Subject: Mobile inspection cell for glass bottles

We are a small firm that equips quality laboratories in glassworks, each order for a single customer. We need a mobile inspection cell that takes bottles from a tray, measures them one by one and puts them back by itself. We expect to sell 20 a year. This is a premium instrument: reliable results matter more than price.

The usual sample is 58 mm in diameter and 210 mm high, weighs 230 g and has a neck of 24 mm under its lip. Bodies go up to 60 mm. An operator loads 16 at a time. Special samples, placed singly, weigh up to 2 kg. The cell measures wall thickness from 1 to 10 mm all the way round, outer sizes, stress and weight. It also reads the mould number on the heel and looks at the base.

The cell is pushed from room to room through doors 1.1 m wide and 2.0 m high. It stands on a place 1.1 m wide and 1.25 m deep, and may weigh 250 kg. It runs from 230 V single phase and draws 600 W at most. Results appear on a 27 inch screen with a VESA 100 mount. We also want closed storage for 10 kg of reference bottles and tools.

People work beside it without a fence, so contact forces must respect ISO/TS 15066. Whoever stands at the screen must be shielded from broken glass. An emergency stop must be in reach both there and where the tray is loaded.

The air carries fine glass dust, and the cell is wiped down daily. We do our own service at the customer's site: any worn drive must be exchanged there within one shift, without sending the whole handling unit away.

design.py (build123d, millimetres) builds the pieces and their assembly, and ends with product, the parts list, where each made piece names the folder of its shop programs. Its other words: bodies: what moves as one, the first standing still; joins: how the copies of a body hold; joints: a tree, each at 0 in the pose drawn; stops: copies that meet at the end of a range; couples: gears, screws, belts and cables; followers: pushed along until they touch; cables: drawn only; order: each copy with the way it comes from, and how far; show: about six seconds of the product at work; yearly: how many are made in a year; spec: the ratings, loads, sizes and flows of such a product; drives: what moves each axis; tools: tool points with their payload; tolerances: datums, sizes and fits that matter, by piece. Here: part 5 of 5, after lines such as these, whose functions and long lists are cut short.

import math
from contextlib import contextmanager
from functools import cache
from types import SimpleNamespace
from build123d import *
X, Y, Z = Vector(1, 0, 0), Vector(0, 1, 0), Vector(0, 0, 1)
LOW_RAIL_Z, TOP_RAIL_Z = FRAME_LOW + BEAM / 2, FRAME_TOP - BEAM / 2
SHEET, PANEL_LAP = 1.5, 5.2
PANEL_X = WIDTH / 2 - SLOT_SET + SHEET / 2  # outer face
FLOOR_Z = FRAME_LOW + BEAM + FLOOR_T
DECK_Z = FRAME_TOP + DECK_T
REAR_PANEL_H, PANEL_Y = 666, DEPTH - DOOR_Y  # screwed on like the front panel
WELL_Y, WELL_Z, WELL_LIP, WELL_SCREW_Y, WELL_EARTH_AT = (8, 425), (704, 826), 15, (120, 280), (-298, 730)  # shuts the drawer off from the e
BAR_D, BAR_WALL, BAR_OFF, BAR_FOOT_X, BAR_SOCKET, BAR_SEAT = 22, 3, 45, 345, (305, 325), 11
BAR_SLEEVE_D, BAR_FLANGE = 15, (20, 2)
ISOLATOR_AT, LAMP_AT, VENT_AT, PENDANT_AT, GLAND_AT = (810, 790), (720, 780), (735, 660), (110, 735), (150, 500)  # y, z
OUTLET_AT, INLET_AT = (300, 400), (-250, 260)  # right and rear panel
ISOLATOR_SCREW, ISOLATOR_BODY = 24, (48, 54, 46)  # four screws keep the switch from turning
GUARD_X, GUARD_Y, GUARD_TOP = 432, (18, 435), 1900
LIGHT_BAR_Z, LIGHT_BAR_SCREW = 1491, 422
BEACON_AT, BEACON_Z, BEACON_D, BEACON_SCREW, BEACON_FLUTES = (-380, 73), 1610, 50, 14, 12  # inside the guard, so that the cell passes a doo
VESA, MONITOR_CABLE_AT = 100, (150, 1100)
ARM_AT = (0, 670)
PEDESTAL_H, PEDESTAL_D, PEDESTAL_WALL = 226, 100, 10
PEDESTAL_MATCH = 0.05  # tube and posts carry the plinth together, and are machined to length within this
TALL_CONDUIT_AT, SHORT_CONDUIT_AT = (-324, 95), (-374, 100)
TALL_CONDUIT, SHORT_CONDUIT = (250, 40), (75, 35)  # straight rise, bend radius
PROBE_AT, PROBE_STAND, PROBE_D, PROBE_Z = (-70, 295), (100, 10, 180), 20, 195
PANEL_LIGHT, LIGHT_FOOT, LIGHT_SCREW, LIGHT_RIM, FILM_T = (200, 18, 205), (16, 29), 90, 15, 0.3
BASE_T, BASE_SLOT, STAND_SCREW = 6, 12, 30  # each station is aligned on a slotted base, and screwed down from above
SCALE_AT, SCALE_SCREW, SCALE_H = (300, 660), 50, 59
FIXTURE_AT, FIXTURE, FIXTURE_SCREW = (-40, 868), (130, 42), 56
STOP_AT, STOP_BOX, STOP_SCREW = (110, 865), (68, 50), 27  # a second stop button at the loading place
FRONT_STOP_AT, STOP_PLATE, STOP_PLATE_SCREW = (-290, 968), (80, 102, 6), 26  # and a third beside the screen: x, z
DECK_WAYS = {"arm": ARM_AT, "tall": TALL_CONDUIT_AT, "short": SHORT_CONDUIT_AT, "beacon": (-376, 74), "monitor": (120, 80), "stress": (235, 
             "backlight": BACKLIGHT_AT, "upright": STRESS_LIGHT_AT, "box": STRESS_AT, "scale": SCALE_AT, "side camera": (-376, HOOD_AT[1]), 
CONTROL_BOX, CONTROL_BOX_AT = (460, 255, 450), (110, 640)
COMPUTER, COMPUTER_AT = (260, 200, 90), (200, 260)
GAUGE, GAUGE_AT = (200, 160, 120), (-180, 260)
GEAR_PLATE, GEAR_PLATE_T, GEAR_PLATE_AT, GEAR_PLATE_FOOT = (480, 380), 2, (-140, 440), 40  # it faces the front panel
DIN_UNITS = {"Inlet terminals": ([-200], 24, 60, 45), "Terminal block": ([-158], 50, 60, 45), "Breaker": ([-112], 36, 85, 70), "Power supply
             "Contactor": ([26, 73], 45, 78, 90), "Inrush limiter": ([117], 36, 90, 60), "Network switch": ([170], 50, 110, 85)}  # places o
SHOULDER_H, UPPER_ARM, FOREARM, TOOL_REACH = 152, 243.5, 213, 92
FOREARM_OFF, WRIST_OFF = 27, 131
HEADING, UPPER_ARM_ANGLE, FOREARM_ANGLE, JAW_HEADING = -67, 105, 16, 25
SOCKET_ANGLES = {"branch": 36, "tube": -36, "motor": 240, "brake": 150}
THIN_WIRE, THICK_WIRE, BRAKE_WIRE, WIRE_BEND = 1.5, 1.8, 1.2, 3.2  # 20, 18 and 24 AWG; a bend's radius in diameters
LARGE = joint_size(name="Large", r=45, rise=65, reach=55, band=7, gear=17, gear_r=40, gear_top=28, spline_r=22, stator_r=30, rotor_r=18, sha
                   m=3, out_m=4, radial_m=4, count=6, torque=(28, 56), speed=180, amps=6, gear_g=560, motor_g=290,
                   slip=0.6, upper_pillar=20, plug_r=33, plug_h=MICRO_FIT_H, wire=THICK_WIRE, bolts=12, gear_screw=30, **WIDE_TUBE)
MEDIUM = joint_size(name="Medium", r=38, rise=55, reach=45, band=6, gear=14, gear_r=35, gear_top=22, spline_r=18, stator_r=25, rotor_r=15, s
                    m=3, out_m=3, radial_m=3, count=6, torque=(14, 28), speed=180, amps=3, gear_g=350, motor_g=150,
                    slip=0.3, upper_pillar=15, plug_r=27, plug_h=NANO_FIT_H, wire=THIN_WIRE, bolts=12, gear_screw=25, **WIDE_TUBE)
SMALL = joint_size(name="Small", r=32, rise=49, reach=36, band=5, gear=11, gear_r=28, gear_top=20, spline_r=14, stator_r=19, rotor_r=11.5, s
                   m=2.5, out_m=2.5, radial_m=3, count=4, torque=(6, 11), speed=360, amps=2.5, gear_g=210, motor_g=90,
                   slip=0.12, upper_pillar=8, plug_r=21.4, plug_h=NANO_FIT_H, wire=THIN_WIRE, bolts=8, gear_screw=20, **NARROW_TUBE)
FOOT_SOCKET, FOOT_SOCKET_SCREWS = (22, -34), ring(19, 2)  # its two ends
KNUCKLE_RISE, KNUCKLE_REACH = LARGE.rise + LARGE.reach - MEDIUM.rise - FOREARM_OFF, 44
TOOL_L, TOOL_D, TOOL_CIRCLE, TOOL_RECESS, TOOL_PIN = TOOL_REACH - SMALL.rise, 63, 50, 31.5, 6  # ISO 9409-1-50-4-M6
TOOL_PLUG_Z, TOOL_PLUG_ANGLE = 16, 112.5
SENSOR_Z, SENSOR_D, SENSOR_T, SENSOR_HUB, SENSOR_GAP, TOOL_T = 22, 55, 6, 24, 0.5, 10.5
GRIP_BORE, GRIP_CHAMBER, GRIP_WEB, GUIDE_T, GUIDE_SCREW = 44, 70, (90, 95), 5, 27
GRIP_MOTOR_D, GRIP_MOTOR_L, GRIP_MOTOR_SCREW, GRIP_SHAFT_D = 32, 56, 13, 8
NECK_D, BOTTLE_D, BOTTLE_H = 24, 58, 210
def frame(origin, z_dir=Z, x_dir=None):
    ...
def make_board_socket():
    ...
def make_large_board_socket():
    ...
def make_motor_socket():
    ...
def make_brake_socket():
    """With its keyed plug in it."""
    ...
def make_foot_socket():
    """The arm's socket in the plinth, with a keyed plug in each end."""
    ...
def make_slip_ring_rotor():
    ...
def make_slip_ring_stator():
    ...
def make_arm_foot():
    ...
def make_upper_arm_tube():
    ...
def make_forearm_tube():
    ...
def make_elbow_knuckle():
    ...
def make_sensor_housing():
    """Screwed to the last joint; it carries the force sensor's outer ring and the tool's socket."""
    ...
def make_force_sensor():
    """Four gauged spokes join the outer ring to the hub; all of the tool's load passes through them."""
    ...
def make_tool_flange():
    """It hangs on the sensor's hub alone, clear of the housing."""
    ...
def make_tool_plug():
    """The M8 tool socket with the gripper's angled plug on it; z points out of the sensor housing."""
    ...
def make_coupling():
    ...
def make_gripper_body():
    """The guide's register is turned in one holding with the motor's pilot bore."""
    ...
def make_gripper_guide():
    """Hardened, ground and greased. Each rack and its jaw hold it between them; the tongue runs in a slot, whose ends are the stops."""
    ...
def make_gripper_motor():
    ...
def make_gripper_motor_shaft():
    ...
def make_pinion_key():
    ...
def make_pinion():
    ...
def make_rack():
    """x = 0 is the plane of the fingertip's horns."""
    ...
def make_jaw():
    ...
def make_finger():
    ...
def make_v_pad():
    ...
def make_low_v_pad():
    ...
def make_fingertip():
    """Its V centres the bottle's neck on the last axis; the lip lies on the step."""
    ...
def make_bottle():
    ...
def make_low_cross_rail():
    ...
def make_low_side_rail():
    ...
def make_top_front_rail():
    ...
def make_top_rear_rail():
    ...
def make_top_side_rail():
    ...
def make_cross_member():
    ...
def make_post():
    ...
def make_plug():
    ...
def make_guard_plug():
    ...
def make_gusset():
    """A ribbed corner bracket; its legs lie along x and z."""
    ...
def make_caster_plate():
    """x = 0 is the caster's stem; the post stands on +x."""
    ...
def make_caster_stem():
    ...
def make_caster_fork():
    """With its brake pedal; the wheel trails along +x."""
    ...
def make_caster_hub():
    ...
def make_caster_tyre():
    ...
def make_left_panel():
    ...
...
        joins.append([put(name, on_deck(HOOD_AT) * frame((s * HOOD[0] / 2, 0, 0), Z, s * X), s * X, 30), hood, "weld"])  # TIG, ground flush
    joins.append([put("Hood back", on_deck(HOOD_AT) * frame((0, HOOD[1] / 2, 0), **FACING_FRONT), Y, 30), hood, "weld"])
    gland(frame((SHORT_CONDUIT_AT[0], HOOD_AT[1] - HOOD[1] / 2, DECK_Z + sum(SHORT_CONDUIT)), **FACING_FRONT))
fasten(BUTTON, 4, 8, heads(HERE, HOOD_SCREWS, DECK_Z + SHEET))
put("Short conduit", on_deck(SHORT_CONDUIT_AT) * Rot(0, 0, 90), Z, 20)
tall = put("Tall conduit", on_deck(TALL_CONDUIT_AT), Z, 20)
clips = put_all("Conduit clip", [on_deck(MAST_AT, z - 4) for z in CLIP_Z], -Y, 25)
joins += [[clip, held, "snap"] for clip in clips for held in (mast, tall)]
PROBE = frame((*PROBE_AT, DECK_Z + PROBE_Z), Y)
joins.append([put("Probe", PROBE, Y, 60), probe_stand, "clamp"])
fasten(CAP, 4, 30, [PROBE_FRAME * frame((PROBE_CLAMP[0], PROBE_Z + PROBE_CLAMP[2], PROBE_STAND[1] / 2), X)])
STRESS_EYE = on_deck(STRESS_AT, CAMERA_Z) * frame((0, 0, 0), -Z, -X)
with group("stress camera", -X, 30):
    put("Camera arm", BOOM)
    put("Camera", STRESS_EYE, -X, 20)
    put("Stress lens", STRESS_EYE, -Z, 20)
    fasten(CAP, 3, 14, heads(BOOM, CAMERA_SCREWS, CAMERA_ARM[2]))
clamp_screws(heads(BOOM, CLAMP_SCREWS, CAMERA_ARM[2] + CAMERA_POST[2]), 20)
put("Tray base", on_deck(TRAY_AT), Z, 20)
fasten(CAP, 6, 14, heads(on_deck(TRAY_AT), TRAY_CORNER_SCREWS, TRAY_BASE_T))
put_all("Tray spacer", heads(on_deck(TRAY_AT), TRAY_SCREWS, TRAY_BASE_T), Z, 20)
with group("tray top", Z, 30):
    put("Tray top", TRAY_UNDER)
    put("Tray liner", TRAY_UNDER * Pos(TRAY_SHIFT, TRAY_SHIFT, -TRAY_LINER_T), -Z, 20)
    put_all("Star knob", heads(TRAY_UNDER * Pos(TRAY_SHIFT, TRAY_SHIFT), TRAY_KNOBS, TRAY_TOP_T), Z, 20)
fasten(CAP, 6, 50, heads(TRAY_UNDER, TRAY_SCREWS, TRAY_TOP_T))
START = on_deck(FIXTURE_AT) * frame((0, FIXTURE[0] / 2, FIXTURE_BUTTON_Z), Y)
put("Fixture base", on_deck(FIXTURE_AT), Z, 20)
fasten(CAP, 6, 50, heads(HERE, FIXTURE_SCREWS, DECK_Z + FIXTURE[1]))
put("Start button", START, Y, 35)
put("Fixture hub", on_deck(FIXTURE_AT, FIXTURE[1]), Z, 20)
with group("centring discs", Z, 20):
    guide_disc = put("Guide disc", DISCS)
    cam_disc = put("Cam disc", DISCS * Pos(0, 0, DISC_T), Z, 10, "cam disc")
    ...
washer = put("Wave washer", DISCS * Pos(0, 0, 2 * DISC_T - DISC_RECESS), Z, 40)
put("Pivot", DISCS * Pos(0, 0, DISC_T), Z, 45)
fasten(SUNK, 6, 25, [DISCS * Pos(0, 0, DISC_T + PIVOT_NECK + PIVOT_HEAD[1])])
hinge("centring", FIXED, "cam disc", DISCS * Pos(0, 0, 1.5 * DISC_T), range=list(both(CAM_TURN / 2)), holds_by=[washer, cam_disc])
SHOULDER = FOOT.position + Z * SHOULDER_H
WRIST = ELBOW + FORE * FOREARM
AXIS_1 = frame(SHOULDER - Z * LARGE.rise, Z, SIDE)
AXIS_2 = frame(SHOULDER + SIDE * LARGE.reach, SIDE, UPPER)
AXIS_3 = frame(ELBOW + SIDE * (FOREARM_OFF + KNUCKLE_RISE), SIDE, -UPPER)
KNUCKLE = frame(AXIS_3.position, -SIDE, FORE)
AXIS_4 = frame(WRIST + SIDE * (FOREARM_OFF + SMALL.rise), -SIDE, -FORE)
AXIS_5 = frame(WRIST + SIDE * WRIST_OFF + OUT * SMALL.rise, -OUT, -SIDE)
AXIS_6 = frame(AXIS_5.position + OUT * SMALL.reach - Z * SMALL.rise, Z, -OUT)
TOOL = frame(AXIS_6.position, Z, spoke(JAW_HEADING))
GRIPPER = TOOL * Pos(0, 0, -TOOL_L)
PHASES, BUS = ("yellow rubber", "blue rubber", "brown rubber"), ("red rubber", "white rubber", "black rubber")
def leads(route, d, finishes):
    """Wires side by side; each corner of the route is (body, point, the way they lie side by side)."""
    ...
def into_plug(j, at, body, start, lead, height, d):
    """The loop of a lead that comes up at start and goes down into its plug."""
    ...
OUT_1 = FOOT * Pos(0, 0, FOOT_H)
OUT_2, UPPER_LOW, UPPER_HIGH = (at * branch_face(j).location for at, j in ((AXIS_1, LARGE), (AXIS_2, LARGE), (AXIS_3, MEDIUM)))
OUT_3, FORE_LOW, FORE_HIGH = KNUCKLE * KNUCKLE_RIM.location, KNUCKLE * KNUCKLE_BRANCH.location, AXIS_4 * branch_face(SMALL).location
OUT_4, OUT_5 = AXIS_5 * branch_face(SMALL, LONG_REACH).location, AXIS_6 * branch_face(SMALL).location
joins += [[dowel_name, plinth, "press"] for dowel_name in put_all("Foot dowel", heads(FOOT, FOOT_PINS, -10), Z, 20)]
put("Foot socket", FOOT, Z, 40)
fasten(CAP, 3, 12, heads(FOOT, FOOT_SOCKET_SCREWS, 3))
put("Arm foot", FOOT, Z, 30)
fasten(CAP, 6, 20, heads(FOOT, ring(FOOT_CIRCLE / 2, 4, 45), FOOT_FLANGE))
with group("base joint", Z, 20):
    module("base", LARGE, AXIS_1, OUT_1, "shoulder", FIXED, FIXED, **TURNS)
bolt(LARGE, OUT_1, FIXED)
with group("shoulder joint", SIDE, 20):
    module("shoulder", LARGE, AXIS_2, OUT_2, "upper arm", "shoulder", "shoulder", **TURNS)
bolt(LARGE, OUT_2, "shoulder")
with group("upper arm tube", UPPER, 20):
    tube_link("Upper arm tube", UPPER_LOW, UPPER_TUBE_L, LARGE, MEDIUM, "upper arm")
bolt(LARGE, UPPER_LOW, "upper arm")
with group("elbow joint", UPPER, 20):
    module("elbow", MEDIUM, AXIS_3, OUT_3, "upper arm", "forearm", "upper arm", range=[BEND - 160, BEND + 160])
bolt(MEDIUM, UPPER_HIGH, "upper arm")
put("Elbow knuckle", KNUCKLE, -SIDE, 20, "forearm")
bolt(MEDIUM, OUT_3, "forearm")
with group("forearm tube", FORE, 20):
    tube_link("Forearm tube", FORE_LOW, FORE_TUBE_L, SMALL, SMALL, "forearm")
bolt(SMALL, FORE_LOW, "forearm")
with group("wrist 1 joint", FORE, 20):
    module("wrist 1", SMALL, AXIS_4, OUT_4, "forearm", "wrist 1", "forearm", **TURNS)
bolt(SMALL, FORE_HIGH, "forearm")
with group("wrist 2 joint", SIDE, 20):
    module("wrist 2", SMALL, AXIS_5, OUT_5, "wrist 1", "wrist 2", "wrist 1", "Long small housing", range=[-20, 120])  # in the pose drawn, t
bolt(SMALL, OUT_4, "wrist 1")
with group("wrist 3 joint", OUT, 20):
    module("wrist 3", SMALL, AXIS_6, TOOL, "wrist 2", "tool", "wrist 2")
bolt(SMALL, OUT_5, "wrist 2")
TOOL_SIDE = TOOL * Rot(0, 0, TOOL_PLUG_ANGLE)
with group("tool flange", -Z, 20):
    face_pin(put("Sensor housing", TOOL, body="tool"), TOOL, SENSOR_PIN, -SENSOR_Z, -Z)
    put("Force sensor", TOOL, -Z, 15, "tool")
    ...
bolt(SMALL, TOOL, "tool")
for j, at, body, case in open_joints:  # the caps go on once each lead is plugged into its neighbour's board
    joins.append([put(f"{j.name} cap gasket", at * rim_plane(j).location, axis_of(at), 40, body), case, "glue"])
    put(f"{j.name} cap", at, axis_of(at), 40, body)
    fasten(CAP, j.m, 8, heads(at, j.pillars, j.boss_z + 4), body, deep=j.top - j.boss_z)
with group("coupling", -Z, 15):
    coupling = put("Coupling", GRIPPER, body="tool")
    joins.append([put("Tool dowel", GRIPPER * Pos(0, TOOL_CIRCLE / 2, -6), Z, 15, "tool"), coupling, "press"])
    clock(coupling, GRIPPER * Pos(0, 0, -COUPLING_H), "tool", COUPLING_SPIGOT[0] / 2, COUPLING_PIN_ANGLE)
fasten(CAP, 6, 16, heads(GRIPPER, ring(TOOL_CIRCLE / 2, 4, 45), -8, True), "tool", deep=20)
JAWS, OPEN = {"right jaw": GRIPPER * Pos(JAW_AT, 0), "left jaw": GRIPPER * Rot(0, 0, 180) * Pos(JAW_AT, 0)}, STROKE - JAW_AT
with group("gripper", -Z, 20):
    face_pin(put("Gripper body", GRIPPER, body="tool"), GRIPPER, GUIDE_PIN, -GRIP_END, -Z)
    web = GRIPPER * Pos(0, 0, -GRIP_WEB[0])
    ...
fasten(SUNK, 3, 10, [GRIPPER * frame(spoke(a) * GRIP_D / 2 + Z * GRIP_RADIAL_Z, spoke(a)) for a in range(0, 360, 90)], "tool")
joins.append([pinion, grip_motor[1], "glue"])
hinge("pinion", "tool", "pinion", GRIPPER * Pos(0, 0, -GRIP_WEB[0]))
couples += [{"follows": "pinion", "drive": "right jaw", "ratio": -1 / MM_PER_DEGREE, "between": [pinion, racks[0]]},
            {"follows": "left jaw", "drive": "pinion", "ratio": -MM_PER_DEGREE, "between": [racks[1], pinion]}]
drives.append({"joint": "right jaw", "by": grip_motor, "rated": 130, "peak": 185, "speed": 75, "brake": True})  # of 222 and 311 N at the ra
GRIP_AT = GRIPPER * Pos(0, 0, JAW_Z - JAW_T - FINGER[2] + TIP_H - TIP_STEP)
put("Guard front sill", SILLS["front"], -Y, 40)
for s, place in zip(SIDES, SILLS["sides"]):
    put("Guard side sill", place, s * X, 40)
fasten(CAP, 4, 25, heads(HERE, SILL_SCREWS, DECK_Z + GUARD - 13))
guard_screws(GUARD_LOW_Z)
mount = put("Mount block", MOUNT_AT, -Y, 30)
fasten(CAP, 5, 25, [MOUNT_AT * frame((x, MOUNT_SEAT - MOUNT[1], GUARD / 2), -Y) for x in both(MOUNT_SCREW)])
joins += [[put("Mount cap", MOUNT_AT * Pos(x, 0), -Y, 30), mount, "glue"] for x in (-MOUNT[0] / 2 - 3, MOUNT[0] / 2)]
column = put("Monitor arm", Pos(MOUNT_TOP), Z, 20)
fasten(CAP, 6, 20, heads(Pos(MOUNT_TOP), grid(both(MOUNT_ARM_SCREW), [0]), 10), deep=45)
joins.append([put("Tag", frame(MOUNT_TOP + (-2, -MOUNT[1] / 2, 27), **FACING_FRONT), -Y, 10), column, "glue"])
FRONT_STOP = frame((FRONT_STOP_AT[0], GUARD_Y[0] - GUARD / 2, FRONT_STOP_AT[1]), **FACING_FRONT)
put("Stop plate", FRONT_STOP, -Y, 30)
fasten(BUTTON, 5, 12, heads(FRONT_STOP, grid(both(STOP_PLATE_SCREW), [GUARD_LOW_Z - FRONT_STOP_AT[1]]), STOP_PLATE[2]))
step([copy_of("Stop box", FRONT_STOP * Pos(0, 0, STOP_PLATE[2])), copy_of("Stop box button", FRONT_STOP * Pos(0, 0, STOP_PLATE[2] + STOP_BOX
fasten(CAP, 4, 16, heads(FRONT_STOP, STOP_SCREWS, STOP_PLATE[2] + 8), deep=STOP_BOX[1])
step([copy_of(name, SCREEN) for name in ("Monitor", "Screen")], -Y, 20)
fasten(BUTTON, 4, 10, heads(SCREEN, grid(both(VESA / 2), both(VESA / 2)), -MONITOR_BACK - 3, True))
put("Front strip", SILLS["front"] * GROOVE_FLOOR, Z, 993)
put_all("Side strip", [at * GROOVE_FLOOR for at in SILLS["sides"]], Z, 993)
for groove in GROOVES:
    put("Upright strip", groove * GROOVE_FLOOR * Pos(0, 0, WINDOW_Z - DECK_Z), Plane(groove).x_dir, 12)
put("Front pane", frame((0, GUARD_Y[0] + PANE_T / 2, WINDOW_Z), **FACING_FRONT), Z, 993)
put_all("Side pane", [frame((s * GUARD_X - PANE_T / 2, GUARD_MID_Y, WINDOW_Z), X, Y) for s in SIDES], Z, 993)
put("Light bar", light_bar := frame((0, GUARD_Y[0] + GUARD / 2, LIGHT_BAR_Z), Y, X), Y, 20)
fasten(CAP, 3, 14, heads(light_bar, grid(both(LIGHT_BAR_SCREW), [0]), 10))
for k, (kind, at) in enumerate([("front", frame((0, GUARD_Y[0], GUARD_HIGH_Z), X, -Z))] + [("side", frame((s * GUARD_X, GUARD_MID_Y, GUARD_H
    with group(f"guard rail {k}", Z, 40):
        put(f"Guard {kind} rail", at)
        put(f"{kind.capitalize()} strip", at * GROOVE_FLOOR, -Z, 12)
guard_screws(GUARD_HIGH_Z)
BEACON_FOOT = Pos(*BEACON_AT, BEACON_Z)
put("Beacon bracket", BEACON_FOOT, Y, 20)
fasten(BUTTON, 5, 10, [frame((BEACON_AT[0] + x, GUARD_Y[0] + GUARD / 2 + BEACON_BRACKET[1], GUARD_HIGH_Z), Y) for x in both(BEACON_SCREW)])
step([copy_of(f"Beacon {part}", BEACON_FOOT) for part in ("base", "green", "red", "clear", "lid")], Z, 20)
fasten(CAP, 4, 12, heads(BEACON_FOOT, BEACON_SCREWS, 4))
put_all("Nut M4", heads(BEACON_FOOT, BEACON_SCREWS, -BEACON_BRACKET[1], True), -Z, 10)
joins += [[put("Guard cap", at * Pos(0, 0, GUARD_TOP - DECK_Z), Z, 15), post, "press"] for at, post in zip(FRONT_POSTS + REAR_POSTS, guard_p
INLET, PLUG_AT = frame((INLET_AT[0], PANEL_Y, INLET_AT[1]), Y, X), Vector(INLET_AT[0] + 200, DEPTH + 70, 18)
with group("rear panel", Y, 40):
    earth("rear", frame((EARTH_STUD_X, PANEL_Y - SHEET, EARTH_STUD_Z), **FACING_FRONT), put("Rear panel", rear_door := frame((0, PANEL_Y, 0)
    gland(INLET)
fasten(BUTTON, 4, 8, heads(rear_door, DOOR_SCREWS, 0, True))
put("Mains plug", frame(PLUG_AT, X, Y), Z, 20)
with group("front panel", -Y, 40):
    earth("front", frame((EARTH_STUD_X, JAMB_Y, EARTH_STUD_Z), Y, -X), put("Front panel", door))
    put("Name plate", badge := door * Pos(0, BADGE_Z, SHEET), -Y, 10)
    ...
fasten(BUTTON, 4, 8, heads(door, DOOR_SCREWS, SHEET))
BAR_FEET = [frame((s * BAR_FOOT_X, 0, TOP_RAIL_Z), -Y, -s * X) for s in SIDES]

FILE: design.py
with group("push bar", -Y, 20):
    bar = put("Push bar", frame((0, -BAR_OFF, TOP_RAIL_Z), X))
    for at in BAR_FEET:
        joins.append([foot := put("Bar foot", at, -Plane(at).x_dir, 30), bar, "glue"])
        joins.append([put("Bar sleeve", at, -Y, 60), foot, "glue"])
fasten(CAP, 8, 25, [at * Pos(0, 0, BAR_SEAT + BAR_FLANGE[1]) for at in BAR_FEET], deep=45)
BOTTLE = GRIP_AT * Pos(0, 0, 5.5 - BOTTLE_H)
put("Bottle", BOTTLE, -Plane(GRIPPER).y_dir, 130, "bottle", aside={name: xyz(Plane(at).x_dir * OPEN) for jaw, at in JAWS.items() for name in bodies[jaw]})
slide("sample", "tool", "bottle", GRIP_AT.position, -Z, [0, 30], loose=True, after={"right jaw": OPEN})  # it hangs by its lip until the jaws open


def carry(x, y, foot_z):
    """The joint angles that hold the bottle upright over x, y with its foot at that height."""
    dx, dy = x - ARM_AT[0], y - ARM_AT[1]
    radial = math.sqrt(dx**2 + dy**2 - WRIST_OFF**2)
    out, up = radial - SMALL.rise - SMALL.reach, foot_z + WRIST.Z - BOTTLE.position.Z - SHOULDER.Z
    far = math.hypot(out, up)
    upper, fore = (math.degrees(math.atan2(up, out) + s * math.acos((far**2 + a**2 - b**2) / (2 * far * a))) for s, a, b in ((1, UPPER_ARM, FOREARM), (-1, FOREARM, UPPER_ARM)))
    angles = {"base": math.degrees(math.atan2(dy, dx) + math.atan2(WRIST_OFF, radial)) - HEADING, "shoulder": upper - UPPER_ARM_ANGLE,
              "elbow": fore - FOREARM_ANGLE - upper + UPPER_ARM_ANGLE, "wrist 1": FOREARM_ANGLE - fore, "wrist 2": 0}
    return {name: round(angle, 2) for name, angle in angles.items()}


GAUGING_AT, GAUGING_Z, PASSING_Z, SCALE_TOP = (PROBE_AT[0], 400), DECK_Z + 110, DECK_Z + 265, DECK_Z + SCALE_H + 0.3
show = [{"move": move, "seconds": seconds} for move, seconds in (
    (carry(*GAUGING_AT, GAUGING_Z), 0.6),  # down in front of the probe
    ({"wrist 3": 360}, 1.5),  # one turn for the wall's thickness
    (carry(*GAUGING_AT, PASSING_Z), 0.6),
    ({"wrist 2": -18}, 0.4),  # shows the base
    (carry(*SCALE_AT, PASSING_Z), 0.9),
    (carry(*SCALE_AT, SCALE_TOP), 0.6),
    ({"right jaw": OPEN}, 0.35),  # lets go to weigh
    ({"right jaw": 0}, 0.35),
    (carry(*SCALE_AT, PASSING_Z), 0.6),
    (carry(*GAUGING_AT, PASSING_Z), 0.9))]

# ---------------------------------------------------------------- cables
# 230 V, 10 A: plug, gland, inlet terminals, isolator, residual current breaker, terminal block; from there the control box, the computer, the monitor and the 24 V supply.
# Earth: the cord's PE lands on the inlet terminals and goes on, unswitched, to the terminal block; from there a wire of its own to each of the four panels,
#   the frame, the deck, the drawer's well and the electrical plate. The arm is earthed through its pedestal.
# 48 V, 7 A: control box, two contactors in series, inrush limiter (2.2 A into the boards' 625 uF) and back, foot socket,
#   then board to board through each joint's tube (red and black); the data pair (white) runs between them.
#   Each board drives its own motor (6, 6, 3, 2.5, 2.5, 2.5 A peak; three phase wires) and brake solenoid (12 V, two wires) and reads its two encoder rings.
#   It has two channels, each with its own controller, shunt and encoder: they watch speed, force and each other, and either takes the torque off and drops the brake.
#   Behind wrist 3's slip ring the force sensor's board gives 24 V, 1.5 A through the M8 plug to the gripper's motor and driver.
# 24 V, 5 A: power supply to safety relay, network switch (which feeds both cameras), gauge controller and fan.
# 24 V, 2 A: the control box's outputs to stack light, light bar, three backlights (one lit at a time), both cameras' triggers, weighing module and the fixture's button.
# Stop: the red button on the hand unit, the one beside the screen or the one at the loading place opens both channels of the safety relay. Its first contacts make the control box brake the arm; half a second later the others drop
#   both contactors, the 48 V goes and all brake pins fall in. Control box, stack light and scale stay on.
#   The hand unit's blue button resets the relay, but only if both contactors' mirror contacts show them open; the green button on the cabinet closes them again.
# Each lead through a tube gets its plugs on the bench and stays with its joint; a joint comes off after one cap and one plug.


def over_tube(j, at, body):
    """From its socket down into the cable tube."""
    place = at * Rot(0, 0, SOCKET_ANGLES["tube"])
    return [(body, spot(place, r, 0, z), Plane(place).y_dir) for r, z in ((j.plug_r, j.board_top + j.plug_h), (j.plug_r, j.loop_z), (0, j.loop_z))]


def from_branch(j, at, body):
    """From the branch up through the notches of bearing plate and board, to its socket."""
    return [(body, spot(at, j.bus_r, 0, j.rise), Plane(at).y_dir), *into_plug(j, at, body, (j.bus_r, 0), "branch", j.plug_h, j.wire)]


def mouth(out, body):
    return [(body, spot(out, 0, 0, z), Plane(out).x_dir) for z in (6, -2)]


leads(over_tube(LARGE, AXIS_1, "shoulder") + mouth(OUT_1, FIXED) + [(FIXED, spot(FOOT, 0, 0, FOOT_SOCKET[0]), X)], THICK_WIRE, BUS)
leads(over_tube(LARGE, AXIS_2, "upper arm") + mouth(OUT_2, "shoulder") + from_branch(LARGE, AXIS_1, "shoulder"), THICK_WIRE, BUS)
leads(from_branch(LARGE, AXIS_2, "upper arm")[::-1] + from_branch(MEDIUM, AXIS_3, "upper arm"), THIN_WIRE, BUS)
leads(over_tube(MEDIUM, AXIS_3, "upper arm") + mouth(OUT_3, "forearm") + [("forearm", spot(KNUCKLE, 0, 0, KNUCKLE_RISE), Plane(KNUCKLE).y_dir)] + from_branch(SMALL, AXIS_4, "forearm"), THIN_WIRE, BUS)
leads(over_tube(SMALL, AXIS_4, "forearm") + mouth(OUT_4, "wrist 1") + from_branch(SMALL, AXIS_5, "wrist 1"), THIN_WIRE, BUS)
leads(over_tube(SMALL, AXIS_5, "wrist 1") + mouth(OUT_5, "wrist 2") + from_branch(SMALL, AXIS_6, "wrist 2"), THIN_WIRE, BUS)
to_slip_ring = over_tube(SMALL, AXIS_6, "wrist 2")
leads(to_slip_ring[:2] + [("wrist 2", spot(AXIS_6 * Rot(0, 0, SOCKET_ANGLES["tube"]), 5.8, 0, SMALL.loop_z), to_slip_ring[0][2])], THIN_WIRE, BUS)
leads([("tool", spot(TOOL, 0, 0, z), Plane(TOOL).x_dir) for z in (SMALL.tube_top, -SENSOR_Z - 1)], THIN_WIRE, BUS)
cable(1.4, "black rubber", [("tool", spot(TOOL_SIDE, r, 0, z)) for r, z in ((TOOL_D / 2 - 8, -TOOL_PLUG_Z), (9, -TOOL_PLUG_Z), (9, -SENSOR_Z - 1))])
cable(3, "black rubber", [("tool", spot(TOOL_SIDE, r, 0, z)) for r, z in ((47, -TOOL_PLUG_Z - 9), (47, -TOOL_L - 8), (0, -TOOL_L - 8), (0, GRIP_MOTOR_L - GRIP_WEB[0] - TOOL_L))], 9.4)

CONTROL_TOP = FLOOR_Z + CONTROL_BOX[2]
UNDER_DECK_Z, LANE_Y, PAST_PLATE_X = SHELF_Z + 3.5, 470, -395  # on the shelf, behind it, and left of the electrical plate


def terminal(name, out=30, below=False, copy=0):
    alongs, _, height, _ = DIN_UNITS[name]
    return spot(DIN, alongs[copy], -height / 2 if below else height / 2, out)


def socket_on(size, at, x, y=0):
    return Vector(at[0] + x, at[1] + y, FLOOR_Z + size[2])


def arch(a, b, z):
    return [a, (a.X, a.Y, z), (b.X, b.Y, z), b]


def drop(end, z):
    return [(end.X, end.Y, z), end]


def down(at, end, z):
    """Through a hole in the deck, over the shelf, inside the drawer's slides and down to a socket that looks up."""
    (x, y), lane = at, max(at[0], -355)
    behind = [(x, y, UNDER_DECK_Z), (lane, LANE_Y, UNDER_DECK_Z), (lane, LANE_Y, z)] if y < LANE_Y else [(x, y, z)]
    return behind + drop(end, z)


def beside(way, dx, dy=0):
    return DECK_WAYS[way][0] + dx, DECK_WAYS[way][1] + dy


control, computer, gauge = (lambda x, y=0, size=size, at=at: socket_on(size, at, x, y) for size, at in ((CONTROL_BOX, CONTROL_BOX_AT), (COMPUTER, COMPUTER_AT), (GAUGE, GAUGE_AT)))
MAINS, LOW, DATA, WIRE, GREEN_YELLOW = "black rubber", "grey rubber", "#2f9e5a rubber", "blue rubber", "#9ac233 rubber"
isolator = left_wall(ISOLATOR_AT, SHEET)
behind, side_lane, isolator_side = PANEL_Y - 70, PAST_PLATE_X - 18, -ISOLATOR_BODY[0] / 2
cable(7.5, MAINS, [PLUG_AT, (INLET_AT[0], PLUG_AT.Y, PLUG_AT.Z), spot(INLET, 0, 0, PLUG_AT.Y - PANEL_Y), spot(INLET, 0, 0, -70), (-340, behind, INLET_AT[1]), (-340, behind, 590),
                   *drop(terminal("Inlet terminals", 20), 590)])
feed = terminal("Inlet terminals", 25, True)
cable(6, MAINS, [feed, (feed.X, feed.Y, 355), (side_lane, feed.Y, 355), (side_lane, behind, 355), (side_lane, behind, ISOLATOR_AT[1] + 12), spot(isolator, isolator_side, 12, SHEET - PANEL_X - side_lane)])
cable(6, MAINS, [spot(isolator, isolator_side, -12, -37), spot(isolator, -48, -12, -37), spot(isolator, -48, -220, -37), *drop(terminal("Breaker"), 570)])
cable(3, GREEN_YELLOW, arch(terminal("Inlet terminals", 10), terminal("Terminal block", 10) - X * 15, 475))
cable(5, MAINS, arch(terminal("Breaker", below=True), terminal("Terminal block", 15, True), 355))
cable(4, MAINS, arch(terminal("Terminal block", 15, True) + X * 15, terminal("Power supply", 45, True), 335))
cable(6, MAINS, arch(terminal("Terminal block", 12) + X * 10, control(-200, 20), 675))
cable(6, MAINS, arch(terminal("Terminal block", 26) + X * 10, computer(-100, 70), 540))
cable(6, LOW, arch(terminal("Contactor", 55), control(-200, 90), 650))  # 48 V out
cable(4, LOW, arch(terminal("Contactor", 35, True), terminal("Contactor", 35, True, 1), 360))
cable(4, LOW, arch(terminal("Contactor", 40, copy=1), terminal("Inrush limiter", 40), 495))
cable(6, LOW, arch(terminal("Inrush limiter", 20), control(-160, 60), 655))  # 48 V back
cable(8, LOW, [spot(FOOT, 0, 0, FOOT_SOCKET[1]), (*ARM_AT, CONTROL_TOP)])
cable(3, GREEN_YELLOW, [spot(EARTH, 0, 110, 10), spot(EARTH, 0, 85, 10), spot(EARTH, 0, 45, 3.1), spot(EARTH, 0, 17, 3.1)])
cable(3, GREEN_YELLOW, [spot(earths["deck"], 0, 17, 3.1), spot(earths["deck"], 0, 45, 3.1), spot(earths["deck"], 0, 45, 315), *drop(terminal("Terminal block", 12) + X * 20, 575)])
slack = [(-330, 90, 335), (-330, 170, 220), (-330, 260, 335)]  # lets the front panel be stood aside
past_plate = [(PAST_PLATE_X, 800, 335), (PAST_PLATE_X, 370, 335)]

for k, (name, corners) in enumerate((("left", []), ("rear", past_plate), ("frame", past_plate), ("front", slack), ("right", [(-200, 360, 340)]))):
    start, end = spot(earths[name], 0, 17, 3.1), terminal("Terminal block", 28, True) + X * (9 * k - 18)
    cable(3, GREEN_YELLOW, [start, (start.X, start.Y, 335), *(Vector(*corner) - Z * 4 * k for corner in corners), *drop(end, 335 - 4 * k)])
cable(3, WIRE, arch(terminal("Power supply", 60), terminal("Safety relay", 60), 502))
cable(3, WIRE, arch(terminal("Power supply", 75), terminal("Network switch", 60), 512))
for k in (0, 1):  # one wire to each contactor
    cable(3, WIRE, arch(terminal("Safety relay", 58 + 12 * k, True), terminal("Contactor", 58 + 12 * k, True, k), 355))
cable(3, GREEN_YELLOW, [spot(earths["well"], 0, 17, 3.1), terminal("Terminal block", GEAR_PLATE_AT[1] - WELL_Y[1] - 3.1)])
cable(5, LOW, [(*STOP_AT, DECK_Z + 15), (*STOP_AT, 685), (STOP_AT[0], 490, 685), *drop(terminal("Safety relay", 70), 685)])
stop_x, stop_z = FRONT_STOP_AT
cable(5, LOW, [spot(FRONT_STOP, 0, 0, STOP_PLATE[2] + 15), (stop_x, 50, stop_z), (*beside("beacon", 3, 3), stop_z), *down(beside("beacon", 3, 3), terminal("Safety relay", 35), 670)])
cable(4, LOW, arch(terminal("Power supply", 90), gauge(-60, 40), 530))
cable(4, LOW, [spot(left_wall(VENT_AT, SHEET), 40, -60, -20), spot(left_wall(VENT_AT, SHEET), 40, -100, -20), *drop(terminal("Power supply", 40), 562)])
cable(4, LOW, arch(terminal("Safety relay", 85), control(-200, 60), 640))
cable(4, LOW, [spot(left_wall(LAMP_AT, SHEET), 15, 0, -25), spot(left_wall(LAMP_AT, SHEET), 80, 0, -25), spot(left_wall(LAMP_AT, SHEET), 80, -195, -25), *drop(terminal("Safety relay", 25), 585)])
cable(7, MAINS, [spot(pendant, 0, -136, 55), spot(pendant, 0, -165, 55), spot(left_wall(GLAND_AT), 0, 0, 60), spot(left_wall(GLAND_AT), 0, 0, -60), (60 - PANEL_X, GLAND_AT[0], 600),
                 *drop(terminal("Safety relay", 45), 600)])
cable(5, DATA, arch(terminal("Network switch", 15), control(-200, 110), 660))
cable(5, DATA, [terminal("Network switch", 50, True), terminal("Network switch", 50, True) - Z * 60, (130, 300, 310), computer(-70, 40)])
cable(5, DATA, [terminal("Network switch", 65, True), terminal("Network switch", 65, True) - Z * 45, (-200, 290, 325), gauge(-20, 30)])
for k, (way, z) in enumerate((("backlight", BASE_T + LIGHT_FOOT[1]), ("upright", BASE_T + LIGHT_FOOT[1]), ("box", BASE_T), ("scale", 0))):
    cable(4, LOW, [(*DECK_WAYS[way], DECK_Z + z), *down(DECK_WAYS[way], control(-60 + 60 * k, -80), 660 + 8 * k)])
cable(4, LOW, [spot(START, 0, 0, -26), (*FIXTURE_AT, DECK_Z + FIXTURE_BUTTON_Z), *down(FIXTURE_AT, control(-150, 100), 680)])
riser = (20 - GUARD_X, 46)
cable(4, LOW, [spot(BEACON_FOOT, 0, 0, 30), spot(BEACON_FOOT, 0, 0, -14), (*riser, BEACON_Z - 36), (*riser, DECK_Z + 45), (*beside("beacon", -2, 2), DECK_Z + 18), *down(beside("beacon", -2, 2), control(-200, -80), 690)])
cable(4, LOW, [(-405, 38, LIGHT_BAR_Z - 5), (-405, 38, DECK_Z + 50), (*beside("beacon", 2, -2), DECK_Z + 22), *down(beside("beacon", 2, -2), control(-180, -80), 700)])
monitor_x, monitor_z = MONITOR_CABLE_AT
for s, end, z in ((1, computer(0, 70), 400), (-1, terminal("Terminal block", 24) - X * 15, 605)):  # video and mains
    cable(6, MAINS, [(monitor_x, VESA_AT.Y, monitor_z + 4 * s), (monitor_x, 48, monitor_z + 4 * s), (*beside("monitor", 3.3 * s), monitor_z - 75), *down(beside("monitor", 3.3 * s), end, z)])
ethernet, trigger = spot(STRESS_EYE, *ETHERNET_AT), spot(STRESS_EYE, *TRIGGER_AT)
cable(5, DATA, [ethernet, ethernet - Y * 40, (*beside("stress", -3), ethernet.Z), *down(beside("stress", -3), terminal("Network switch", 30), 695)])
cable(4, LOW, [trigger, trigger + X * 55, (trigger.X + 55, DECK_WAYS["stress"][1], trigger.Z), (trigger.X + 55, DECK_WAYS["stress"][1], DECK_Z + 150), (*beside("stress", 3), DECK_Z + 60),
               *down(beside("stress", 3), control(180, -80), 692)])
ethernet, trigger, short_top = spot(SIDE_EYE, *ETHERNET_AT), spot(SIDE_EYE, *TRIGGER_AT), DECK_Z + sum(SHORT_CONDUIT)
cable(5, DATA, [ethernet, ethernet - Z * 30, (*DECK_WAYS["side camera"], DECK_Z + 30), *down(DECK_WAYS["side camera"], terminal("Network switch", 45), 640)])
cable(4, LOW, [trigger, trigger - Y * 30, (SHORT_CONDUIT_AT[0], 235, short_top), (*SHORT_CONDUIT_AT, short_top), *down(SHORT_CONDUIT_AT, control(-160, -80), 680)], SHORT_CONDUIT[1])
tall_top = DECK_Z + sum(TALL_CONDUIT)
cable(5, MAINS, [spot(PROBE, 0, 0, -48), (PROBE_AT[0], 200, DECK_Z + PROBE_Z), (-170, 190, 1010), (-215, 140, 940), (-275, 125, 985), (-238, 110, 1140), (-240, TALL_CONDUIT_AT[1], tall_top),
                 (*TALL_CONDUIT_AT, tall_top), *down(TALL_CONDUIT_AT, gauge(-60, -20), 620)], TALL_CONDUIT[1] - 6)  # optical fibre


def copies(name, piece):
    return [place * piece for place in places[name]]


if __name__ == "__main__":
    assembly = Compound(children=[
        *copies("Post", make_post()),  # Post
        *copies("Low cross rail", make_low_cross_rail()),  # Low cross rail
        *copies("Low side rail", make_low_side_rail()),  # Low side rail
        *copies("Cap screw M8x25", screw("ISO4762", 8, 25)),  # Cap screw M8x25
        *copies("Plug", make_plug()),  # Plug
        *copies("Floor plate", make_floor_plate()),  # Floor plate
        *copies("Button screw M6x16", screw("ISO7380", 6, 16)),  # Button screw M6x16
        *copies("Caster plate", make_caster_plate()),  # Caster plate
        *copies("Caster stem", make_caster_stem()),  # Caster stem
        *copies("Caster fork", make_caster_fork()),  # Caster fork
        *copies("Caster hub", make_caster_hub()),  # Caster hub
        *copies("Caster tyre", make_caster_tyre()),  # Caster tyre
        *copies("Caster nut", make_caster_nut()),  # Caster nut
        *copies("Sunk screw M8x20", screw("ISO10642", 8, 20)),  # Sunk screw M8x20
        *copies("Sunk screw M6x16", screw("ISO10642", 6, 16)),  # Sunk screw M6x16
        *copies("Control box", make_control_box()),  # Control box
        *copies("Computer", make_computer()),  # Computer
        *copies("Gauge controller", make_gauge_controller()),  # Gauge controller
        *copies("Button screw M5x8", screw("ISO7380", 5, 8)),  # Button screw M5x8
        *copies("Gear plate", make_gear_plate()),  # Gear plate
        *copies("DIN rail", make_din_rail()),  # DIN rail
        *copies("Button screw M4x8", screw("ISO7380", 4, 8)),  # Button screw M4x8
        *copies("Nut M4", make_nut_m4()),  # Nut M4
        *copies("Earth lock washer", make_earth_lock_washer()),  # Earth lock washer
        *copies("Earth lug", make_earth_lug()),  # Earth lug
        *copies("Button screw M5x10", screw("ISO7380", 5, 10)),  # Button screw M5x10
        *copies("Nut M5", make_nut_m5()),  # Nut M5
        *copies("Inlet terminals", make_inlet_terminals()),  # Inlet terminals
        *copies("Terminal block", make_terminal_block()),  # Terminal block
        *copies("Breaker", make_breaker()),  # Breaker
        *copies("Power supply", make_power_supply()),  # Power supply
        *copies("Safety relay", make_safety_relay()),  # Safety relay
        *copies("Contactor", make_contactor()),  # Contactor
        *copies("Inrush limiter", make_inrush_limiter()),  # Inrush limiter
        *copies("Network switch", make_network_switch()),  # Network switch
        *copies("Left panel", make_left_panel()),  # Left panel
        *copies("Earth stud", make_earth_stud()),  # Earth stud
        *copies("Right panel", make_right_panel()),  # Right panel
        *copies("Isolator plate", make_isolator_plate()),  # Isolator plate
        *copies("Isolator knob", make_isolator_knob()),  # Isolator knob
        *copies("Isolator switch", make_isolator_switch()),  # Isolator switch
        *copies("Sunk screw M4x14", screw("ISO10642", 4, 14)),  # Sunk screw M4x14
        *copies("Green button", make_green_button()),  # Green button
        *copies("Lamp block", make_lamp_block()),  # Lamp block
        *copies("Vent", make_vent()),  # Vent
        *copies("Fan", make_fan()),  # Fan
        *copies("Button screw M4x12", screw("ISO7380", 4, 12)),  # Button screw M4x12
        *copies("Button screw M4x10", screw("ISO7380", 4, 10)),  # Button screw M4x10
        *copies("Gland", make_gland()),  # Gland
        *copies("Gland nut", make_gland_nut()),  # Gland nut
        *copies("Pendant holder", make_pendant_holder()),  # Pendant holder
        *copies("Pendant back", make_pendant_back()),  # Pendant back
        *copies("Pendant front", make_pendant_front()),  # Pendant front
        *copies("Stop button", make_stop_button()),  # Stop button
        *copies("Reset button", make_reset_button()),  # Reset button
        *copies("Jamb", make_jamb()),  # Jamb
        *copies("Button screw M5x16", screw("ISO7380", 5, 16)),  # Button screw M5x16
        *copies("Drawer well", make_drawer_well()),  # Drawer well
        *copies("Slide carrier", make_slide_carrier()),  # Slide carrier
        *copies("Slide channel", make_slide_channel()),  # Slide channel
        *copies("Slide runner", make_slide_runner()),  # Slide runner
        *copies("Sunk screw M4x10", screw("ISO10642", 4, 10)),  # Sunk screw M4x10
        *copies("Button screw M4x6", screw("ISO7380", 4, 6)),  # Button screw M4x6
        *copies("Sunk screw M5x16", screw("ISO10642", 5, 16)),  # Sunk screw M5x16
        *copies("Drawer box", make_drawer_box()),  # Drawer box
        *copies("Drawer front", make_drawer_front()),  # Drawer front
        *copies("Pull", make_pull()),  # Pull
        *copies("Cable shelf", make_cable_shelf()),  # Cable shelf
        *copies("Top side rail", make_top_side_rail()),  # Top side rail
        *copies("Button screw M5x12", screw("ISO7380", 5, 12)),  # Button screw M5x12
        *copies("Top front rail", make_top_front_rail()),  # Top front rail
        *copies("Top rear rail", make_top_rear_rail()),  # Top rear rail
        *copies("Cross member", make_cross_member()),  # Cross member
        *copies("Gusset", make_gusset()),  # Gusset
        *copies("Button screw M6x14", screw("ISO7380", 6, 14)),  # Button screw M6x14
        *copies("Deck", make_deck()),  # Deck
        *copies("Grommet", make_grommet()),  # Grommet
        *copies("Wide grommet", make_wide_grommet()),  # Wide grommet
        *copies("Guard front post", make_guard_front_post()),  # Guard front post
        *copies("Guard rear post", make_guard_rear_post()),  # Guard rear post
        *copies("Pedestal", make_pedestal()),  # Pedestal
        *copies("Plinth post", make_plinth_post()),  # Plinth post
        *copies("Mast", make_mast()),  # Mast
        *copies("Scale", make_scale()),  # Scale
        *copies("Sunk screw M8x25", screw("ISO10642", 8, 25)),  # Sunk screw M8x25
        *copies("Sunk screw M6x20", screw("ISO10642", 6, 20)),  # Sunk screw M6x20
        *copies("Sunk screw M5x20", screw("ISO10642", 5, 20)),  # Sunk screw M5x20
        *copies("Tie bar", make_tie_bar()),  # Tie bar
        *copies("Plinth", make_plinth()),  # Plinth
        *copies("Sunk screw M6x25", screw("ISO10642", 6, 25)),  # Sunk screw M6x25
        *copies("Hatch cover", make_hatch_cover()),  # Hatch cover
        *copies("Stop box", make_stop_box()),  # Stop box
        *copies("Stop box button", make_stop_button()),  # Stop box button
        *copies("Cap screw M4x16", screw("ISO4762", 4, 16)),  # Cap screw M4x16
        *copies("Light base", make_light_base()),  # Light base
        *copies("Short grommet", make_short_grommet()),  # Short grommet
        *copies("Light foot", make_light_foot()),  # Light foot
        *copies("Light panel", make_light_panel()),  # Light panel
        *copies("Light panel diffuser", make_light_panel_diffuser()),  # Light panel diffuser
        *copies("Sunk screw M5x45", screw("ISO10642", 5, 45)),  # Sunk screw M5x45
        *copies("Slot washer", make_slot_washer()),  # Slot washer
        *copies("Cap screw M6x16", screw("ISO4762", 6, 16)),  # Cap screw M6x16
        *copies("Polariser", make_polariser()),  # Polariser
        *copies("Stand base", make_stand_base()),  # Stand base
        *copies("Probe stand", make_probe_stand()),  # Probe stand
        *copies("Lens stand", make_lens_stand()),  # Lens stand
        *copies("Stress base", make_stress_base()),  # Stress base
        *copies("Light box", make_light_box()),  # Light box
        *copies("Light box window", make_light_box_window()),  # Light box window
        *copies("Camera post", make_camera_post()),  # Camera post
        *copies("Side lens", make_side_lens()),  # Side lens
        *copies("Side lens glass", make_side_lens_glass()),  # Side lens glass
        *copies("Camera", make_camera()),  # Camera
        *copies("Hood", make_hood()),  # Hood
        *copies("Hood window wall", make_hood_window_wall()),  # Hood window wall
        *copies("Hood wall", make_hood_wall()),  # Hood wall
        *copies("Hood back", make_hood_back()),  # Hood back
        *copies("Short conduit", make_short_conduit()),  # Short conduit
        *copies("Tall conduit", make_tall_conduit()),  # Tall conduit
        *copies("Conduit clip", make_conduit_clip()),  # Conduit clip
        *copies("Probe", make_probe()),  # Probe
        *copies("Cap screw M4x30", screw("ISO4762", 4, 30)),  # Cap screw M4x30
        *copies("Camera arm", make_camera_arm()),  # Camera arm
        *copies("Stress lens", make_stress_lens()),  # Stress lens
        *copies("Cap screw M3x14", screw("ISO4762", 3, 14)),  # Cap screw M3x14
        *copies("Cap screw M6x20", screw("ISO4762", 6, 20)),  # Cap screw M6x20
        *copies("Tray base", make_tray_base()),  # Tray base
        *copies("Cap screw M6x14", screw("ISO4762", 6, 14)),  # Cap screw M6x14
        *copies("Tray spacer", make_tray_spacer()),  # Tray spacer
        *copies("Tray top", make_tray_top()),  # Tray top
        *copies("Tray liner", make_tray_liner()),  # Tray liner
        *copies("Star knob", make_star_knob()),  # Star knob
        *copies("Cap screw M6x50", screw("ISO4762", 6, 50)),  # Cap screw M6x50
        *copies("Fixture base", make_fixture_base()),  # Fixture base
        *copies("Start button", make_start_button()),  # Start button
        *copies("Fixture hub", make_fixture_hub()),  # Fixture hub
        *copies("Guide disc", make_guide_disc()),  # Guide disc
        *copies("Cam disc", make_cam_disc()),  # Cam disc
        *copies("Centring pin", make_centring_pin()),  # Centring pin
        *copies("Pin shoe", make_pin_shoe()),  # Pin shoe
        *copies("Cap screw M3x40", screw("ISO4762", 3, 40)),  # Cap screw M3x40
        *copies("Wave washer", make_wave_washer()),  # Wave washer
        *copies("Pivot", make_pivot()),  # Pivot
        *copies("Foot dowel", make_foot_dowel()),  # Foot dowel
        *copies("Foot socket", make_foot_socket()),  # Foot socket
        *copies("Cap screw M3x12", screw("ISO4762", 3, 12)),  # Cap screw M3x12
        *copies("Arm foot", make_arm_foot()),  # Arm foot
        *copies("Large housing", make_large_housing()),  # Large housing
        *copies("Preload spring 26", make_preload_spring_26()),  # Preload spring 26
        *copies("Large stator", make_large_stator()),  # Large stator
        *copies("Large motor shaft", make_large_motor_shaft()),  # Large motor shaft
        *copies("Large rotor", make_large_rotor()),  # Large rotor
        *copies("Outer ring 6803", make_outer_ring_6803()),  # Outer ring 6803
        *copies("Inner ring 6803", make_inner_ring_6803()),  # Inner ring 6803
        *copies("Shaft seal 17", make_shaft_seal_17()),  # Shaft seal 17
        *copies("Large bearing plate", make_large_bearing_plate()),  # Large bearing plate
        *copies("Plate pillar M3", make_plate_pillar_m3()),  # Plate pillar M3
        *copies("Star spacer 17", make_star_spacer_17()),  # Star spacer 17
        *copies("Large brake star", make_large_brake_star()),  # Large brake star
        *copies("Clutch ring 17", make_clutch_ring_17()),  # Clutch ring 17
        *copies("Brake solenoid 17", make_brake_solenoid_17()),  # Brake solenoid 17
        *copies("Cap screw M2x6", screw("ISO4762", 2, 6)),  # Cap screw M2x6
        *copies("Large wave generator", make_large_wave_generator()),  # Large wave generator
        *copies("Large flexspline", make_large_flexspline()),  # Large flexspline
        *copies("Large roller ring", make_large_roller_ring()),  # Large roller ring
        *copies("Large circular spline", make_large_circular_spline()),  # Large circular spline
        *copies("Cap screw M3x30", screw("ISO4762", 3, 30)),  # Cap screw M3x30
        *copies("Motor encoder ring 17", make_motor_encoder_ring_17()),  # Motor encoder ring 17
        *copies("Large band", make_large_band()),  # Large band
        *copies("Large glide ring", make_large_glide_ring()),  # Large glide ring
        *copies("Large output flange", make_large_output_flange()),  # Large output flange
        *copies("Shaft seal 15", make_shaft_seal_15()),  # Shaft seal 15
        *copies("Large cable tube", make_large_cable_tube()),  # Large cable tube
        *copies("Clocking pin", make_clocking_pin()),  # Clocking pin
        *copies("Cap screw M4x12", screw("ISO4762", 4, 12)),  # Cap screw M4x12
        *copies("Large driver board", make_large_driver_board()),  # Large driver board
        *copies("Large board socket", make_large_board_socket()),  # Large board socket
        *copies("Motor socket", make_motor_socket()),  # Motor socket
        *copies("Brake socket", make_brake_socket()),  # Brake socket
        *copies("Board pillar M3", make_board_pillar_m3()),  # Board pillar M3
        *copies("Output encoder ring 12", make_output_encoder_ring_12()),  # Output encoder ring 12
        *copies("Outer ring 6700", make_outer_ring_6700()),  # Outer ring 6700
        *copies("Inner ring 6700", make_inner_ring_6700()),  # Inner ring 6700
        *copies("Large spider", make_large_spider()),  # Large spider
        *copies("Large pillar", make_large_pillar()),  # Large pillar
        *copies("Sunk screw M4x12", screw("ISO10642", 4, 12)),  # Sunk screw M4x12

        *copies("Upper arm tube", make_upper_arm_tube()),  # Upper arm tube
        *copies("Medium band", make_medium_band()),  # Medium band
        *copies("Medium housing", make_medium_housing()),  # Medium housing
        *copies("Medium stator", make_medium_stator()),  # Medium stator
        *copies("Medium motor shaft", make_medium_motor_shaft()),  # Medium motor shaft
        *copies("Medium rotor", make_medium_rotor()),  # Medium rotor
        *copies("Medium bearing plate", make_medium_bearing_plate()),  # Medium bearing plate
        *copies("Elbow clutch ring", make_elbow_clutch_ring()),  # Elbow clutch ring
        *copies("Medium wave generator", make_medium_wave_generator()),  # Medium wave generator
        *copies("Medium flexspline", make_medium_flexspline()),  # Medium flexspline
        *copies("Medium roller ring", make_medium_roller_ring()),  # Medium roller ring
        *copies("Medium circular spline", make_medium_circular_spline()),  # Medium circular spline
        *copies("Cap screw M3x25", screw("ISO4762", 3, 25)),  # Cap screw M3x25
        *copies("Medium glide ring", make_medium_glide_ring()),  # Medium glide ring
        *copies("Medium output flange", make_medium_output_flange()),  # Medium output flange
        *copies("Medium cable tube", make_medium_cable_tube()),  # Medium cable tube
        *copies("Medium driver board", make_medium_driver_board()),  # Medium driver board
        *copies("Board socket", make_board_socket()),  # Board socket
        *copies("Medium spider", make_medium_spider()),  # Medium spider
        *copies("Medium pillar", make_medium_pillar()),  # Medium pillar
        *copies("Sunk screw M3x10", screw("ISO10642", 3, 10)),  # Sunk screw M3x10
        *copies("Elbow knuckle", make_elbow_knuckle()),  # Elbow knuckle
        *copies("Forearm tube", make_forearm_tube()),  # Forearm tube
        *copies("Small band", make_small_band()),  # Small band
        *copies("Small housing", make_small_housing()),  # Small housing
        *copies("Preload spring 21", make_preload_spring_21()),  # Preload spring 21
        *copies("Small stator", make_small_stator()),  # Small stator
        *copies("Small motor shaft", make_small_motor_shaft()),  # Small motor shaft
        *copies("Small rotor", make_small_rotor()),  # Small rotor
        *copies("Outer ring 6801", make_outer_ring_6801()),  # Outer ring 6801
        *copies("Inner ring 6801", make_inner_ring_6801()),  # Inner ring 6801
        *copies("Shaft seal 12", make_shaft_seal_12()),  # Shaft seal 12
        *copies("Small bearing plate", make_small_bearing_plate()),  # Small bearing plate
        *copies("Plate pillar M2.5", make_plate_pillar_m2_5()),  # Plate pillar M2.5
        *copies("Star spacer 12", make_star_spacer_12()),  # Star spacer 12
        *copies("Small brake star", make_small_brake_star()),  # Small brake star
        *copies("Clutch ring 12", make_clutch_ring_12()),  # Clutch ring 12
        *copies("Brake solenoid 12", make_brake_solenoid_12()),  # Brake solenoid 12
        *copies("Small wave generator", make_small_wave_generator()),  # Small wave generator
        *copies("Small flexspline", make_small_flexspline()),  # Small flexspline
        *copies("Small roller ring", make_small_roller_ring()),  # Small roller ring
        *copies("Small circular spline", make_small_circular_spline()),  # Small circular spline
        *copies("Cap screw M2.5x20", screw("ISO4762", 2.5, 20)),  # Cap screw M2.5x20
        *copies("Motor encoder ring 12", make_motor_encoder_ring_12()),  # Motor encoder ring 12
        *copies("Small glide ring", make_small_glide_ring()),  # Small glide ring
        *copies("Small output flange", make_small_output_flange()),  # Small output flange
        *copies("Shaft seal 10", make_shaft_seal_10()),  # Shaft seal 10
        *copies("Small cable tube", make_small_cable_tube()),  # Small cable tube
        *copies("Cap screw M2.5x12", screw("ISO4762", 2.5, 12)),  # Cap screw M2.5x12
        *copies("Small driver board", make_small_driver_board()),  # Small driver board
        *copies("Board pillar M2.5", make_board_pillar_m2_5()),  # Board pillar M2.5
        *copies("Output encoder ring 8", make_output_encoder_ring_8()),  # Output encoder ring 8
        *copies("Outer ring MR117", make_outer_ring_mr117()),  # Outer ring MR117
        *copies("Inner ring MR117", make_inner_ring_mr117()),  # Inner ring MR117
        *copies("Small spider", make_small_spider()),  # Small spider
        *copies("Small pillar", make_small_pillar()),  # Small pillar
        *copies("Long small housing", make_long_small_housing()),  # Long small housing
        *copies("Slip ring rotor", make_slip_ring_rotor()),  # Slip ring rotor
        *copies("Slip ring stator", make_slip_ring_stator()),  # Slip ring stator
        *copies("Sensor housing", make_sensor_housing()),  # Sensor housing
        *copies("Force sensor", make_force_sensor()),  # Force sensor
        *copies("Tool flange", make_tool_flange()),  # Tool flange
        *copies("Tool plug", make_tool_plug()),  # Tool plug
        *copies("Large cap gasket", make_large_cap_gasket()),  # Large cap gasket
        *copies("Large cap", make_large_cap()),  # Large cap
        *copies("Cap screw M3x8", screw("ISO4762", 3, 8)),  # Cap screw M3x8
        *copies("Medium cap gasket", make_medium_cap_gasket()),  # Medium cap gasket
        *copies("Medium cap", make_medium_cap()),  # Medium cap
        *copies("Small cap gasket", make_small_cap_gasket()),  # Small cap gasket
        *copies("Small cap", make_small_cap()),  # Small cap
        *copies("Cap screw M2.5x8", screw("ISO4762", 2.5, 8)),  # Cap screw M2.5x8
        *copies("Coupling", make_coupling()),  # Coupling
        *copies("Tool dowel", make_tool_dowel()),  # Tool dowel
        *copies("Gripper body", make_gripper_body()),  # Gripper body
        *copies("Gripper motor", make_gripper_motor()),  # Gripper motor
        *copies("Gripper motor shaft", make_gripper_motor_shaft()),  # Gripper motor shaft
        *copies("Pinion key", make_pinion_key()),  # Pinion key
        *copies("Pinion", make_pinion()),  # Pinion
        *copies("Rack", make_rack()),  # Rack
        *copies("Gripper guide", make_gripper_guide()),  # Gripper guide
        *copies("Finger", make_finger()),  # Finger
        *copies("Jaw", make_jaw()),  # Jaw
        *copies("Sunk screw M3x12", screw("ISO10642", 3, 12)),  # Sunk screw M3x12
        *copies("Low V-pad", make_low_v_pad()),  # Low V-pad
        *copies("V-pad", make_v_pad()),  # V-pad
        *copies("Fingertip", make_fingertip()),  # Fingertip
        *copies("Guard front sill", make_guard_front_sill()),  # Guard front sill
        *copies("Guard side sill", make_guard_side_sill()),  # Guard side sill
        *copies("Cap screw M4x25", screw("ISO4762", 4, 25)),  # Cap screw M4x25
        *copies("Button screw M5x20", screw("ISO7380", 5, 20)),  # Button screw M5x20
        *copies("Guard plug", make_guard_plug()),  # Guard plug
        *copies("Mount block", make_mount_block()),  # Mount block
        *copies("Cap screw M5x25", screw("ISO4762", 5, 25)),  # Cap screw M5x25
        *copies("Mount cap", make_mount_cap()),  # Mount cap
        *copies("Monitor arm", make_monitor_arm()),  # Monitor arm
        *copies("Tag", make_tag()),  # Tag
        *copies("Stop plate", make_stop_plate()),  # Stop plate
        *copies("Monitor", make_monitor()),  # Monitor
        *copies("Screen", make_screen()),  # Screen
        *copies("Front strip", make_front_strip()),  # Front strip
        *copies("Side strip", make_side_strip()),  # Side strip
        *copies("Upright strip", make_upright_strip()),  # Upright strip
        *copies("Front pane", make_front_pane()),  # Front pane
        *copies("Side pane", make_side_pane()),  # Side pane
        *copies("Light bar", make_light_bar()),  # Light bar
        *copies("Guard front rail", make_guard_front_rail()),  # Guard front rail
        *copies("Guard side rail", make_guard_side_rail()),  # Guard side rail
        *copies("Beacon bracket", make_beacon_bracket()),  # Beacon bracket
        *copies("Beacon base", make_beacon_base()),  # Beacon base
        *copies("Beacon green", make_beacon_green()),  # Beacon green
        *copies("Beacon red", make_beacon_red()),  # Beacon red
        *copies("Beacon clear", make_beacon_clear()),  # Beacon clear
        *copies("Beacon lid", make_beacon_lid()),  # Beacon lid
        *copies("Guard cap", make_guard_cap()),  # Guard cap
        *copies("Rear panel", make_rear_panel()),  # Rear panel
        *copies("Mains plug", make_mains_plug()),  # Mains plug
        *copies("Front panel", make_front_panel()),  # Front panel
        *copies("Name plate", make_name_plate()),  # Name plate
        *copies("Button screw M3x8", screw("ISO7380", 3, 8)),  # Button screw M3x8
        *copies("Nut M3", make_nut_m3()),  # Nut M3
        *copies("Push bar", make_push_bar()),  # Push bar
        *copies("Bar foot", make_bar_foot()),  # Bar foot
        *copies("Bar sleeve", make_bar_sleeve()),  # Bar sleeve
        *copies("Bottle", make_bottle()),  # Bottle
    ])

product = {
    "name": "Glass container inspection cell",
    "yearly": 20,
    "pieces": pieces,
    "bodies": bodies,
    "joins": joins,
    "joints": joints,
    "stops": stops,
    "couples": couples,
    "followers": followers,
    "drives": drives,
    "tools": [{"on": tool_flange, "at": xyz(GRIP_AT.position), "payload_kg": 2}],
    "tolerances": {name: {"datums": [[x, y, 0]], "features": [{"at": [x, y, PEDESTAL_H], "place": PEDESTAL_MATCH}]} for name, (x, y) in PLINTH_SEATS.items()},
    "cables": cables,
    "order": open_steps[0],
    "show": show,
    "spec": {"size": [None, None, GUARD_TOP + 3], "grams": 200000, "volts": 230, "watts": 600},  # up to the guard's end caps
}
